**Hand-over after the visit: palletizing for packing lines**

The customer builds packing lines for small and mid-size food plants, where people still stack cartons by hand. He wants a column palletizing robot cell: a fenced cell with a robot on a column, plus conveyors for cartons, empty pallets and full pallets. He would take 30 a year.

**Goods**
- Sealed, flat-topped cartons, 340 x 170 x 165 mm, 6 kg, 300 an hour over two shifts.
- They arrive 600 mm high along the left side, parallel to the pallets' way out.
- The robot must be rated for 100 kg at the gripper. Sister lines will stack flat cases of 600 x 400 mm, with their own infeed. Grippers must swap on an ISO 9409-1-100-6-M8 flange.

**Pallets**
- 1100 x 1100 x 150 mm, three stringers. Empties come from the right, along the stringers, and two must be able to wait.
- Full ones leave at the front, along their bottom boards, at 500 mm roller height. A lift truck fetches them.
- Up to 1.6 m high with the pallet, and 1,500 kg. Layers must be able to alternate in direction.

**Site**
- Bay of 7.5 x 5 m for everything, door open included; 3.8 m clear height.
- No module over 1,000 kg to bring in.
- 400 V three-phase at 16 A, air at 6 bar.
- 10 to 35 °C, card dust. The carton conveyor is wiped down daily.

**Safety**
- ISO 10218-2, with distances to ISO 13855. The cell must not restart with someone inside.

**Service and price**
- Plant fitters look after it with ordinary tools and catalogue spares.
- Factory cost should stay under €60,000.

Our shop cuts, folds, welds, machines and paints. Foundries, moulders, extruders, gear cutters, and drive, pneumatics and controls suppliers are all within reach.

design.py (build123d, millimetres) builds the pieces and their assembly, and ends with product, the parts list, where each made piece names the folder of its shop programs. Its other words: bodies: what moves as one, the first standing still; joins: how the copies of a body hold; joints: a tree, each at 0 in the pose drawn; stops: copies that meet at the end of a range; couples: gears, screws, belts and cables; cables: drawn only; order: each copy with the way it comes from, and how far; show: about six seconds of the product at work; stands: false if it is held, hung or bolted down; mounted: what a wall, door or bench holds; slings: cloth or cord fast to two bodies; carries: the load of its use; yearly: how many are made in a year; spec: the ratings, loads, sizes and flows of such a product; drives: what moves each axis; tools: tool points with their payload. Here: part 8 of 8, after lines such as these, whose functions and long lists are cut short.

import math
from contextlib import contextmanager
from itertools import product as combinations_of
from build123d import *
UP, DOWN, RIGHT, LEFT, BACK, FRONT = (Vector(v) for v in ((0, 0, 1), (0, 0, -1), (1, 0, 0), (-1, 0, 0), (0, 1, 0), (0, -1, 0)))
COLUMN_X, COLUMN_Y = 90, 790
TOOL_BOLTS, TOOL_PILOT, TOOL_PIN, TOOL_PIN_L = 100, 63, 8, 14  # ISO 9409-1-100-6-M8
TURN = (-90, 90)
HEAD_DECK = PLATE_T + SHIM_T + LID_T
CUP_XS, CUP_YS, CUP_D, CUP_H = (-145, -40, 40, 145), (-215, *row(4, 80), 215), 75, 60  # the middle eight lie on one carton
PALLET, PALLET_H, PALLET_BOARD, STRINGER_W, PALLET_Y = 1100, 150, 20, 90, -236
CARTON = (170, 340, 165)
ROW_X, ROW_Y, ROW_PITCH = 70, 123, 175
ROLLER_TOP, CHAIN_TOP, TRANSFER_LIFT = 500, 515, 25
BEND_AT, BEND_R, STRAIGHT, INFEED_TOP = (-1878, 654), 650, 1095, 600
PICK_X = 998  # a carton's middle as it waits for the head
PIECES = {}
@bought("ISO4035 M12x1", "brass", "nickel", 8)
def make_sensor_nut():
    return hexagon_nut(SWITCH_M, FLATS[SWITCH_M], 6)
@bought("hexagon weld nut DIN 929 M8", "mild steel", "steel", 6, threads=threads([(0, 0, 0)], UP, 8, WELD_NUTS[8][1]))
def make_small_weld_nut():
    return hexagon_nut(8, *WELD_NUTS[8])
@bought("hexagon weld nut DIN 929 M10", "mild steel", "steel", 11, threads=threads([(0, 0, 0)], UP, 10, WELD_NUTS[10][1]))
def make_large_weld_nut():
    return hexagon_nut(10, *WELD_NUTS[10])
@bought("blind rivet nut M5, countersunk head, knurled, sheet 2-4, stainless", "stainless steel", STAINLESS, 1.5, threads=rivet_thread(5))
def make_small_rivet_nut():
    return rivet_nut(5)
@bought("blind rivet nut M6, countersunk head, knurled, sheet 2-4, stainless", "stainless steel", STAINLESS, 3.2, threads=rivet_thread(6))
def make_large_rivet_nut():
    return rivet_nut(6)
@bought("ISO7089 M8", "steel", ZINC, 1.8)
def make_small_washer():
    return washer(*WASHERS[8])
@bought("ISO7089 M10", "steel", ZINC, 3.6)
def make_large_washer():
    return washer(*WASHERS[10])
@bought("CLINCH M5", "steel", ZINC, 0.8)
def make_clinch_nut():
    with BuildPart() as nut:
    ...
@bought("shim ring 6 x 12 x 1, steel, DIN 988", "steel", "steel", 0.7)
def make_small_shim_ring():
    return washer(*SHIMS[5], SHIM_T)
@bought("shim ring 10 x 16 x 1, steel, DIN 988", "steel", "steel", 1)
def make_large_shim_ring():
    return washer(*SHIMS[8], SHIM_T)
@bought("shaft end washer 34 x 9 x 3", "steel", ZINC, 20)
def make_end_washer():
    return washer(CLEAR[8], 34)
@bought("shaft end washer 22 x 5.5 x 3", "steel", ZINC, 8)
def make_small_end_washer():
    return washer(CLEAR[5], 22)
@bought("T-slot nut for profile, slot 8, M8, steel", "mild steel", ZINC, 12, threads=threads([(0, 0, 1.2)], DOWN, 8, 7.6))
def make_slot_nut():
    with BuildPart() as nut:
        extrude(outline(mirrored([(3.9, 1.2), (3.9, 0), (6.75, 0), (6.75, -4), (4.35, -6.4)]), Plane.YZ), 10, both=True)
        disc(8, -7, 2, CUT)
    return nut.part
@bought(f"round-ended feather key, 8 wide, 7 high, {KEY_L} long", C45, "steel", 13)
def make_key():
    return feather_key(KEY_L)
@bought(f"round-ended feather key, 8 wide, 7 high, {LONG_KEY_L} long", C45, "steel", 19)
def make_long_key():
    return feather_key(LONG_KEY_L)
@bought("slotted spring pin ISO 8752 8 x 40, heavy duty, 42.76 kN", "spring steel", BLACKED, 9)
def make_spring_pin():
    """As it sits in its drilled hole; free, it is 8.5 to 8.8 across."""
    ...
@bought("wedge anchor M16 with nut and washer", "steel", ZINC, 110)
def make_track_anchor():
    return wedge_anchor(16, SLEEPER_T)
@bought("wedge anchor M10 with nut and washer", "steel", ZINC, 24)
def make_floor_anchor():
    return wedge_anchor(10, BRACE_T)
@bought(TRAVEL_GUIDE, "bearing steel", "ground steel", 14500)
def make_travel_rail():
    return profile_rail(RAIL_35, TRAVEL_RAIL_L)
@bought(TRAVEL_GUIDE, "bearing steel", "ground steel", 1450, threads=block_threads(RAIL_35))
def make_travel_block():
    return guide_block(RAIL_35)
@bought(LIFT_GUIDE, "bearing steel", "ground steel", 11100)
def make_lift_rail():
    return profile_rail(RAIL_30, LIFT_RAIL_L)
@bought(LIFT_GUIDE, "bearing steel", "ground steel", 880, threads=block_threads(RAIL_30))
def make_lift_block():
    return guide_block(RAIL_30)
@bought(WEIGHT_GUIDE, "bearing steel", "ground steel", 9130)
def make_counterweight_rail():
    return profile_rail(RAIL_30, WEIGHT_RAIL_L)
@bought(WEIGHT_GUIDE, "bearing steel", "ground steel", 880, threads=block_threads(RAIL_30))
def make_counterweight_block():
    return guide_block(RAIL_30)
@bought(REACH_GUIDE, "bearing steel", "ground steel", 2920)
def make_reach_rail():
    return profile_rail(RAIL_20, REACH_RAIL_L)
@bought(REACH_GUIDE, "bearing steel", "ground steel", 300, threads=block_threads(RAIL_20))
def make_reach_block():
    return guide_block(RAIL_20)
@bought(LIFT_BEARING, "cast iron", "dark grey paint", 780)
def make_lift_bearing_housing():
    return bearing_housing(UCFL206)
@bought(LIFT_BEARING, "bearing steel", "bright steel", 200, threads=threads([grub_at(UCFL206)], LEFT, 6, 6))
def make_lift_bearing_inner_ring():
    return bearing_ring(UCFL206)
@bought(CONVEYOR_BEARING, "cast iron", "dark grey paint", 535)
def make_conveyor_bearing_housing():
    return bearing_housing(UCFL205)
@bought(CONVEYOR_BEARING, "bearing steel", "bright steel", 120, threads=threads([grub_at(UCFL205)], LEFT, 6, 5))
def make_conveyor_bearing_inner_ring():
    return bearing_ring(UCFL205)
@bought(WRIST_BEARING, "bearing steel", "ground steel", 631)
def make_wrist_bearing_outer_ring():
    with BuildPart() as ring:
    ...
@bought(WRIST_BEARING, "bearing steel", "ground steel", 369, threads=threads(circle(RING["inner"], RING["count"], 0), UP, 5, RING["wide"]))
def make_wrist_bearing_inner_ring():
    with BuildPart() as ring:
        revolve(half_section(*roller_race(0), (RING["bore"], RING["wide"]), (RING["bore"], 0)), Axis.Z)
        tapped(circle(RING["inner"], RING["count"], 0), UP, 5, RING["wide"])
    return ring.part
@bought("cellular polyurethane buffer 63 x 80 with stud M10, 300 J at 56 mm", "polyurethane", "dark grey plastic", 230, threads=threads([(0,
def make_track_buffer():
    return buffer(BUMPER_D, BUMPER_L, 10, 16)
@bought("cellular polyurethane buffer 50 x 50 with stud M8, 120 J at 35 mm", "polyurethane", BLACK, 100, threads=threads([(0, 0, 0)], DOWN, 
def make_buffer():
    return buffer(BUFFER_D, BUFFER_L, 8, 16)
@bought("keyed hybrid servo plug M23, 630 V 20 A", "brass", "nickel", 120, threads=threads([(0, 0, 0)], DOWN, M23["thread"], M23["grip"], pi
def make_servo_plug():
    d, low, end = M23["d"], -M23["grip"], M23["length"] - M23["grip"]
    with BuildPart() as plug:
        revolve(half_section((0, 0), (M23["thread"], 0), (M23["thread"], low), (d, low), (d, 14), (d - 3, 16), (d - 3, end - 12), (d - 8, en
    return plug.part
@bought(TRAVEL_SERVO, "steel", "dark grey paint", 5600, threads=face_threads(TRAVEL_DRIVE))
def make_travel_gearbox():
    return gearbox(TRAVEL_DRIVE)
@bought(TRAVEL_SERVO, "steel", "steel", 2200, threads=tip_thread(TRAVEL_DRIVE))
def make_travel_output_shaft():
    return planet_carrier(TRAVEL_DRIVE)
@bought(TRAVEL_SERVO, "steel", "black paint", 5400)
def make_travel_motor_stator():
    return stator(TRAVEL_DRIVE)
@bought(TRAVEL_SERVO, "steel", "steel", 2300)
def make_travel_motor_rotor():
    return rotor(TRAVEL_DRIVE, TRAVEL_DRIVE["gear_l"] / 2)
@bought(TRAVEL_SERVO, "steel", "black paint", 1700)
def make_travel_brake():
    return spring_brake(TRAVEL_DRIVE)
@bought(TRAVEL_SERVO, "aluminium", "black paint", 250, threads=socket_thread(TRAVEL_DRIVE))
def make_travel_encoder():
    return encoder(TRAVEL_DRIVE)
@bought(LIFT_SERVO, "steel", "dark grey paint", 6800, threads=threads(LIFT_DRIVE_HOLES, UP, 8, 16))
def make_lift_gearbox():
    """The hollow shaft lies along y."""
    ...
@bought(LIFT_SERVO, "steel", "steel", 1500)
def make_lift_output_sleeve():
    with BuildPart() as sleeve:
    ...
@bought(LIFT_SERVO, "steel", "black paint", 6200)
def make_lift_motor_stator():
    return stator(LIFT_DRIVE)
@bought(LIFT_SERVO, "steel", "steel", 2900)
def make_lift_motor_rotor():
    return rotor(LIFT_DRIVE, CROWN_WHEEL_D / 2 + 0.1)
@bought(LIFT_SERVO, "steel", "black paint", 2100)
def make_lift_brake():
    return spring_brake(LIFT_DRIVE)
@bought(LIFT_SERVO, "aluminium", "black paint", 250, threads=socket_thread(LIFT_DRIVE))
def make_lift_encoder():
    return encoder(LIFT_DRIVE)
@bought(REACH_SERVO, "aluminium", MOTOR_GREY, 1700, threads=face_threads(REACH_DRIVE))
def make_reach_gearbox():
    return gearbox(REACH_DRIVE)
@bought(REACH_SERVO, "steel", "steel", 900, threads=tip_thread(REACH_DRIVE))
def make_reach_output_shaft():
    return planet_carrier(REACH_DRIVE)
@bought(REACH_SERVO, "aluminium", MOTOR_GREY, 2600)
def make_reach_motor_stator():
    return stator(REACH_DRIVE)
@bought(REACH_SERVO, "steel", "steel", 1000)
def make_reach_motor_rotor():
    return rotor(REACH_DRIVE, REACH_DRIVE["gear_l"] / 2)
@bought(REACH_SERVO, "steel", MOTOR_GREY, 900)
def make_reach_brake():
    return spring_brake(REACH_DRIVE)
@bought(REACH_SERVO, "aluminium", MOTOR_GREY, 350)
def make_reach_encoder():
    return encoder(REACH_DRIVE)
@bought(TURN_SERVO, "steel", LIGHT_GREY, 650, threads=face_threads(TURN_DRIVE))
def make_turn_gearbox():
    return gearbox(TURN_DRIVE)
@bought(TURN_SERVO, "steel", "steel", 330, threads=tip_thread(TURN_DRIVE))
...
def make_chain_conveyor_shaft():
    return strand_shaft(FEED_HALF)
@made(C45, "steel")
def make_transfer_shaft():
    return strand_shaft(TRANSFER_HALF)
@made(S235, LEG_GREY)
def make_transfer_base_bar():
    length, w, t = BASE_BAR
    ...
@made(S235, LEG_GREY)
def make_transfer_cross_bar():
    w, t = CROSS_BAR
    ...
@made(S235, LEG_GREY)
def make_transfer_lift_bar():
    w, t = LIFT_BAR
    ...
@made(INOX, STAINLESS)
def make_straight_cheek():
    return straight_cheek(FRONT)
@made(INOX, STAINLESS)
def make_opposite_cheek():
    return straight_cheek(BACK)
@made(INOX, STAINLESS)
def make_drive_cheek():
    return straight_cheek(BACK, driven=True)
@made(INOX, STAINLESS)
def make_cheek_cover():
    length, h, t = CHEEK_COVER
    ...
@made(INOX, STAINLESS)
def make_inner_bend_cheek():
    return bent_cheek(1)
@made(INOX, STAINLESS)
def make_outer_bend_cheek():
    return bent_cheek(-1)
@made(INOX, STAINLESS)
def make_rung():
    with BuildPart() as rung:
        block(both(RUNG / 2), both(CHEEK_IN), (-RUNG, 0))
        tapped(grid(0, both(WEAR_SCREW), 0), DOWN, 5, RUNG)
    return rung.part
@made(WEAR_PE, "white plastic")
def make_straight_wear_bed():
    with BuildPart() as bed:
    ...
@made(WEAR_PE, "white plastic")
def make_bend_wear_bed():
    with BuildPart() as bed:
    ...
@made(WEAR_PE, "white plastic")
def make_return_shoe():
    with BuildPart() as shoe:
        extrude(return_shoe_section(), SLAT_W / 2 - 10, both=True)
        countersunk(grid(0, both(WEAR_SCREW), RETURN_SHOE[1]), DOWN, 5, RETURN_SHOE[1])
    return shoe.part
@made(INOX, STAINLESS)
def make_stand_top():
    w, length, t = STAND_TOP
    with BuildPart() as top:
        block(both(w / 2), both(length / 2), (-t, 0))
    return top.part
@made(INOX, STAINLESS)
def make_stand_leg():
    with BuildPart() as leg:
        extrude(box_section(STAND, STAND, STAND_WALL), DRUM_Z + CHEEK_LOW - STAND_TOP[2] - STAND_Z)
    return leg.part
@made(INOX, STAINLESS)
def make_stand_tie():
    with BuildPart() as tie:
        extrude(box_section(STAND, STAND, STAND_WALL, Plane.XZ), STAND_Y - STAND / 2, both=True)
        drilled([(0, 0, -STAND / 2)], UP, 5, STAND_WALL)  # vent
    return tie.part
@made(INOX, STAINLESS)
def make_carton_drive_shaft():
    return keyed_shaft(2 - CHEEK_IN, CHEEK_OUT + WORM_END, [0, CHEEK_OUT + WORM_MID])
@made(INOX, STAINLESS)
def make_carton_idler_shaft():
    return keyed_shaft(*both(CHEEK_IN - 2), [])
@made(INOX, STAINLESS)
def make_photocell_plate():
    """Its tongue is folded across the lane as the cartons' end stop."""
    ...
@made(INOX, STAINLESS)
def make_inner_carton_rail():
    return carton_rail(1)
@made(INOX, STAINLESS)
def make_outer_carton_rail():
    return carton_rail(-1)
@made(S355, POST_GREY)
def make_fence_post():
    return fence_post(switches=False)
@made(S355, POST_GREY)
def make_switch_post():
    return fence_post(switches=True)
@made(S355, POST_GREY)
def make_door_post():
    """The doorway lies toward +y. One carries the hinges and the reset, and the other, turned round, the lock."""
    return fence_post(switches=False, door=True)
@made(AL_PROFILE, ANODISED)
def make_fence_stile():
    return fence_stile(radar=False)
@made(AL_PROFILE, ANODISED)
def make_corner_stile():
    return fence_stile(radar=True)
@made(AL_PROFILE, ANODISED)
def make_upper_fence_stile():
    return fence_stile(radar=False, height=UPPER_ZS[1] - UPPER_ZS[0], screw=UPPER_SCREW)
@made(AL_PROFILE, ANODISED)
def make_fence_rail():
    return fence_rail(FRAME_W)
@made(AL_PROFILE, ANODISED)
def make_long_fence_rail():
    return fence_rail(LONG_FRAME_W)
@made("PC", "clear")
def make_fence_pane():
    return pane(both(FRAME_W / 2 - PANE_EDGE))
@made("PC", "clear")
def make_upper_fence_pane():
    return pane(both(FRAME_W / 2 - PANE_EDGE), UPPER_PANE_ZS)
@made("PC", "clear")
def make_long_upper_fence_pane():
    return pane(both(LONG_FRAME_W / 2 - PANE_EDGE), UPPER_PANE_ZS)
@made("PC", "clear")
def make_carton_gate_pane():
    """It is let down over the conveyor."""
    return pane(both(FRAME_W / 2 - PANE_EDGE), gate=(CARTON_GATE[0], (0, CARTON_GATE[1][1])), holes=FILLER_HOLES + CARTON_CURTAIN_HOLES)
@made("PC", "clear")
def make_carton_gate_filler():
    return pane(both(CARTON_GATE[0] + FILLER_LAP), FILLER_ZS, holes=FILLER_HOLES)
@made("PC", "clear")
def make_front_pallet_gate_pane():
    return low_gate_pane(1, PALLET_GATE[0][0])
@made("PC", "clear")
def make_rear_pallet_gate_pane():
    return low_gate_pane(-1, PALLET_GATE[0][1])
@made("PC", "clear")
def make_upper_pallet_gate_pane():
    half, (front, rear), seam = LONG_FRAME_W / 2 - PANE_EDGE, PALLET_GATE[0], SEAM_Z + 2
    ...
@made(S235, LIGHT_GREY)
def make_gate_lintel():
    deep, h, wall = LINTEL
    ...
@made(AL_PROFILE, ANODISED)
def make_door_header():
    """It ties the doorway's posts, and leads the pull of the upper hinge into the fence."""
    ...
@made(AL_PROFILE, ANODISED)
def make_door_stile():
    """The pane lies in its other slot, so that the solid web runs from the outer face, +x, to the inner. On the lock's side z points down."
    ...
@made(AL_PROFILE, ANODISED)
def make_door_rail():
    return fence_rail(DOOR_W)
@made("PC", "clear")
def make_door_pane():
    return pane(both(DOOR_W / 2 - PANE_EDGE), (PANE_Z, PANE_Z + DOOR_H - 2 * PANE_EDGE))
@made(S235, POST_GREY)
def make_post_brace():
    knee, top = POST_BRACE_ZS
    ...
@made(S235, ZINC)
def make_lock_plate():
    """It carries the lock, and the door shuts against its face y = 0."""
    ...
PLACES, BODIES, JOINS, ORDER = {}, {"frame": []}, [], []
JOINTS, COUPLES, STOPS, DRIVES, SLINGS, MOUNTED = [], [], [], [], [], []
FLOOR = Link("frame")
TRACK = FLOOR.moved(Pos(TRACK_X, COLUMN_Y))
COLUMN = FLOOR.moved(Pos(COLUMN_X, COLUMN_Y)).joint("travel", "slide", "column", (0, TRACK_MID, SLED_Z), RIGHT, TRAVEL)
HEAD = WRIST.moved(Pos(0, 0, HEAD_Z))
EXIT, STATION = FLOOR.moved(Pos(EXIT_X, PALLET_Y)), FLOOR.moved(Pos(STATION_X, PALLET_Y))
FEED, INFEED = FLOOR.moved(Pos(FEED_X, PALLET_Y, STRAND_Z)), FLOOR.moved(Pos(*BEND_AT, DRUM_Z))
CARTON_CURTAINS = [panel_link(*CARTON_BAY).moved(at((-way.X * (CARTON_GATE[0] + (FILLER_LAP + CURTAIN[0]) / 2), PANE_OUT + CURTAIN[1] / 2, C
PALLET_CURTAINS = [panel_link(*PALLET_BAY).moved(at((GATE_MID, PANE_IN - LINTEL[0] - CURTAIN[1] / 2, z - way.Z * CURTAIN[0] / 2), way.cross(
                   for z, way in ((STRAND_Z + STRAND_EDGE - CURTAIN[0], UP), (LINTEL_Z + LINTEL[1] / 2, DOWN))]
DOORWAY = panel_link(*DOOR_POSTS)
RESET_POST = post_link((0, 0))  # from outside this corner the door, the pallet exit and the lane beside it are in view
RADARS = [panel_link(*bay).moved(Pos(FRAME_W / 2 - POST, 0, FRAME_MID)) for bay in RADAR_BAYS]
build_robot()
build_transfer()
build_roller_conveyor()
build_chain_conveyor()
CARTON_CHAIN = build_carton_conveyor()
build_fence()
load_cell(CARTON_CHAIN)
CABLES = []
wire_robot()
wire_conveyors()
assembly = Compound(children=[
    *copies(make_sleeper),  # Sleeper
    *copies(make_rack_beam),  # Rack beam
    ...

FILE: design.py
PICK = {"travel": BEND_AT[0] + PICK_X - COLUMN_X, "reach": BEND_AT[1] - BEND_R - HEAD.frame.position.Y, "turn": TURN[1]}
PLACE = {"travel": ROW_X + 2.5 * ROW_PITCH - COLUMN_X, "reach": ROW_Y - HEAD.frame.position.Y, "turn": 0}
CARTON_Z = HEAD.frame.position.Z - CUP_H - CARTON[2]

product = {
    "name": "Column palletizing robot cell",
    "yearly": 30,

    "pieces": PIECES,
    "bodies": BODIES,
    "joins": JOINS,
    "joints": JOINTS,
    "stops": STOPS,
    "couples": COUPLES,
    "slings": SLINGS,
    "drives": DRIVES,
    # At 2 m/s2 sideways, friction 0.5 and a factor of 2, the middle eight cups, 1200 N, carry a carton of 43 kg, and all 24, 3600 N, a load of 130 kg.
    "tools": [{"on": "Vacuum plate-1", "at": HEAD.point(DOWN * CUP_H), "payload_kg": 100}],
    # Supply rails, all from the cabinet, which stands apart and plugs into the two connector boxes:
    #   400 V three-phase, 16 A: four servo drives with a braking resistor, and four inverters.
    #     Each has a breaker of its own, and trips when its motor is overloaded.
    #   24 V, 6 A: three brakes, fieldbus module, distribution board, valves, light curtains, guard lock and radars. Air at 6 bar.
    # Travel servo, 3.5 A, 11 A peak, and lift servo, 4.6 A, 14 A peak: drives 1 and 2, hybrid cables 4 x 1.5 mm2 with the encoder and brake pairs.
    # Reach servo, 2 A, 6 A peak, and turn servo, 1.3 A, 4 A peak: drives 3 and 4, hybrid cables 4 x 0.75 mm2.
    # Travel, lift and reach brakes, 0.8, 0.8 and 0.5 A: the brake outputs of their drives. Springs apply them, also when the mains fails.
    # Travel, lift and home switches: inputs 1 to 5 of the fieldbus module on the sled.
    # Reach switches, ejector valves and vacuum sensors: the distribution board in the junction box, fused at 1 A, and from it the same module.
    # Transfer valve, 0.13 A: a PLC output; the two cylinder sensors: PLC inputs. Track, sled, arm and each conveyor have an earth lead and a screw of their own.
    # Three stop buttons, three light curtains and the guard lock, two channels each, and the entry and reset buttons: the safety controller.
    #   Each gives a stop of category 1 (SS1): all drives brake at peak torque, the slowest, travel, in 0.18 s; at 0.2 s the brakes fall and torque is taken away (STO).
    #   With 0.03 s to respond, ISO 13855 asks for 460 mm from the exit curtain to the head, and there are 549. The vacuum stays on.
    # Guard lock, 0.35 A: a safe output. A spring locks the door; the entry button stops the cell, and the lock lets go once the brakes have fallen.
    #   Its escape button opens it from inside without power, and a padlock in the tongue keeps it from locking.
    # Three presence radars, 0.17 A each: two channels each of the safety controller. They watch the floor, the lane and the conveyors inside the fence while the cell stands.
    #   Every stop is latched, also that for a pallet going out. Only the reset button at the door's corner clears it: with the door locked, the curtains free, and nobody seen for 10 s.
    "cables": CABLES,
    "order": ORDER,
    "show": [
        {"move": PICK, "seconds": 1.5},
        {"move": {"lift": INFEED_TOP + CARTON[2] + 5 - CARTON_Z}, "seconds": 0.8},
        {"move": {"lift": 450}, "seconds": 1.3},
        {"move": PLACE, "seconds": 1.8},
        {"move": {"lift": ROLLER_TOP + PALLET_H + 1 - CARTON_Z}, "seconds": 1.5},
        {"move": {"lift": 0}, "seconds": 0.9},
    ],
    "stands": False,
    "mounted": MOUNTED,
    "carries": [{"on": ["Vacuum plate-1"], "newtons": 1000}, {"on": [f"Roller tube-{k}" for k in range(12, 20)], "newtons": 15000}],
    "spec": {
        "grams": 1980000,
        "volts": 400,
        "watts": 6200,
        "mates": [["Tool flange-1", f"PCD {TOOL_BOLTS}"]],
        "flows": [{"of": "air", "bar": 0.6, "in": HEAD.point((x, CUP_YS[2], -12)), "out": HEAD.point(port + UP * (HEAD_DECK + 5)), "bore": 3} for x, port in zip(CUP_XS, EJECTOR_PORTS)],  # vacuum, from a cup to its ejector
    },
}
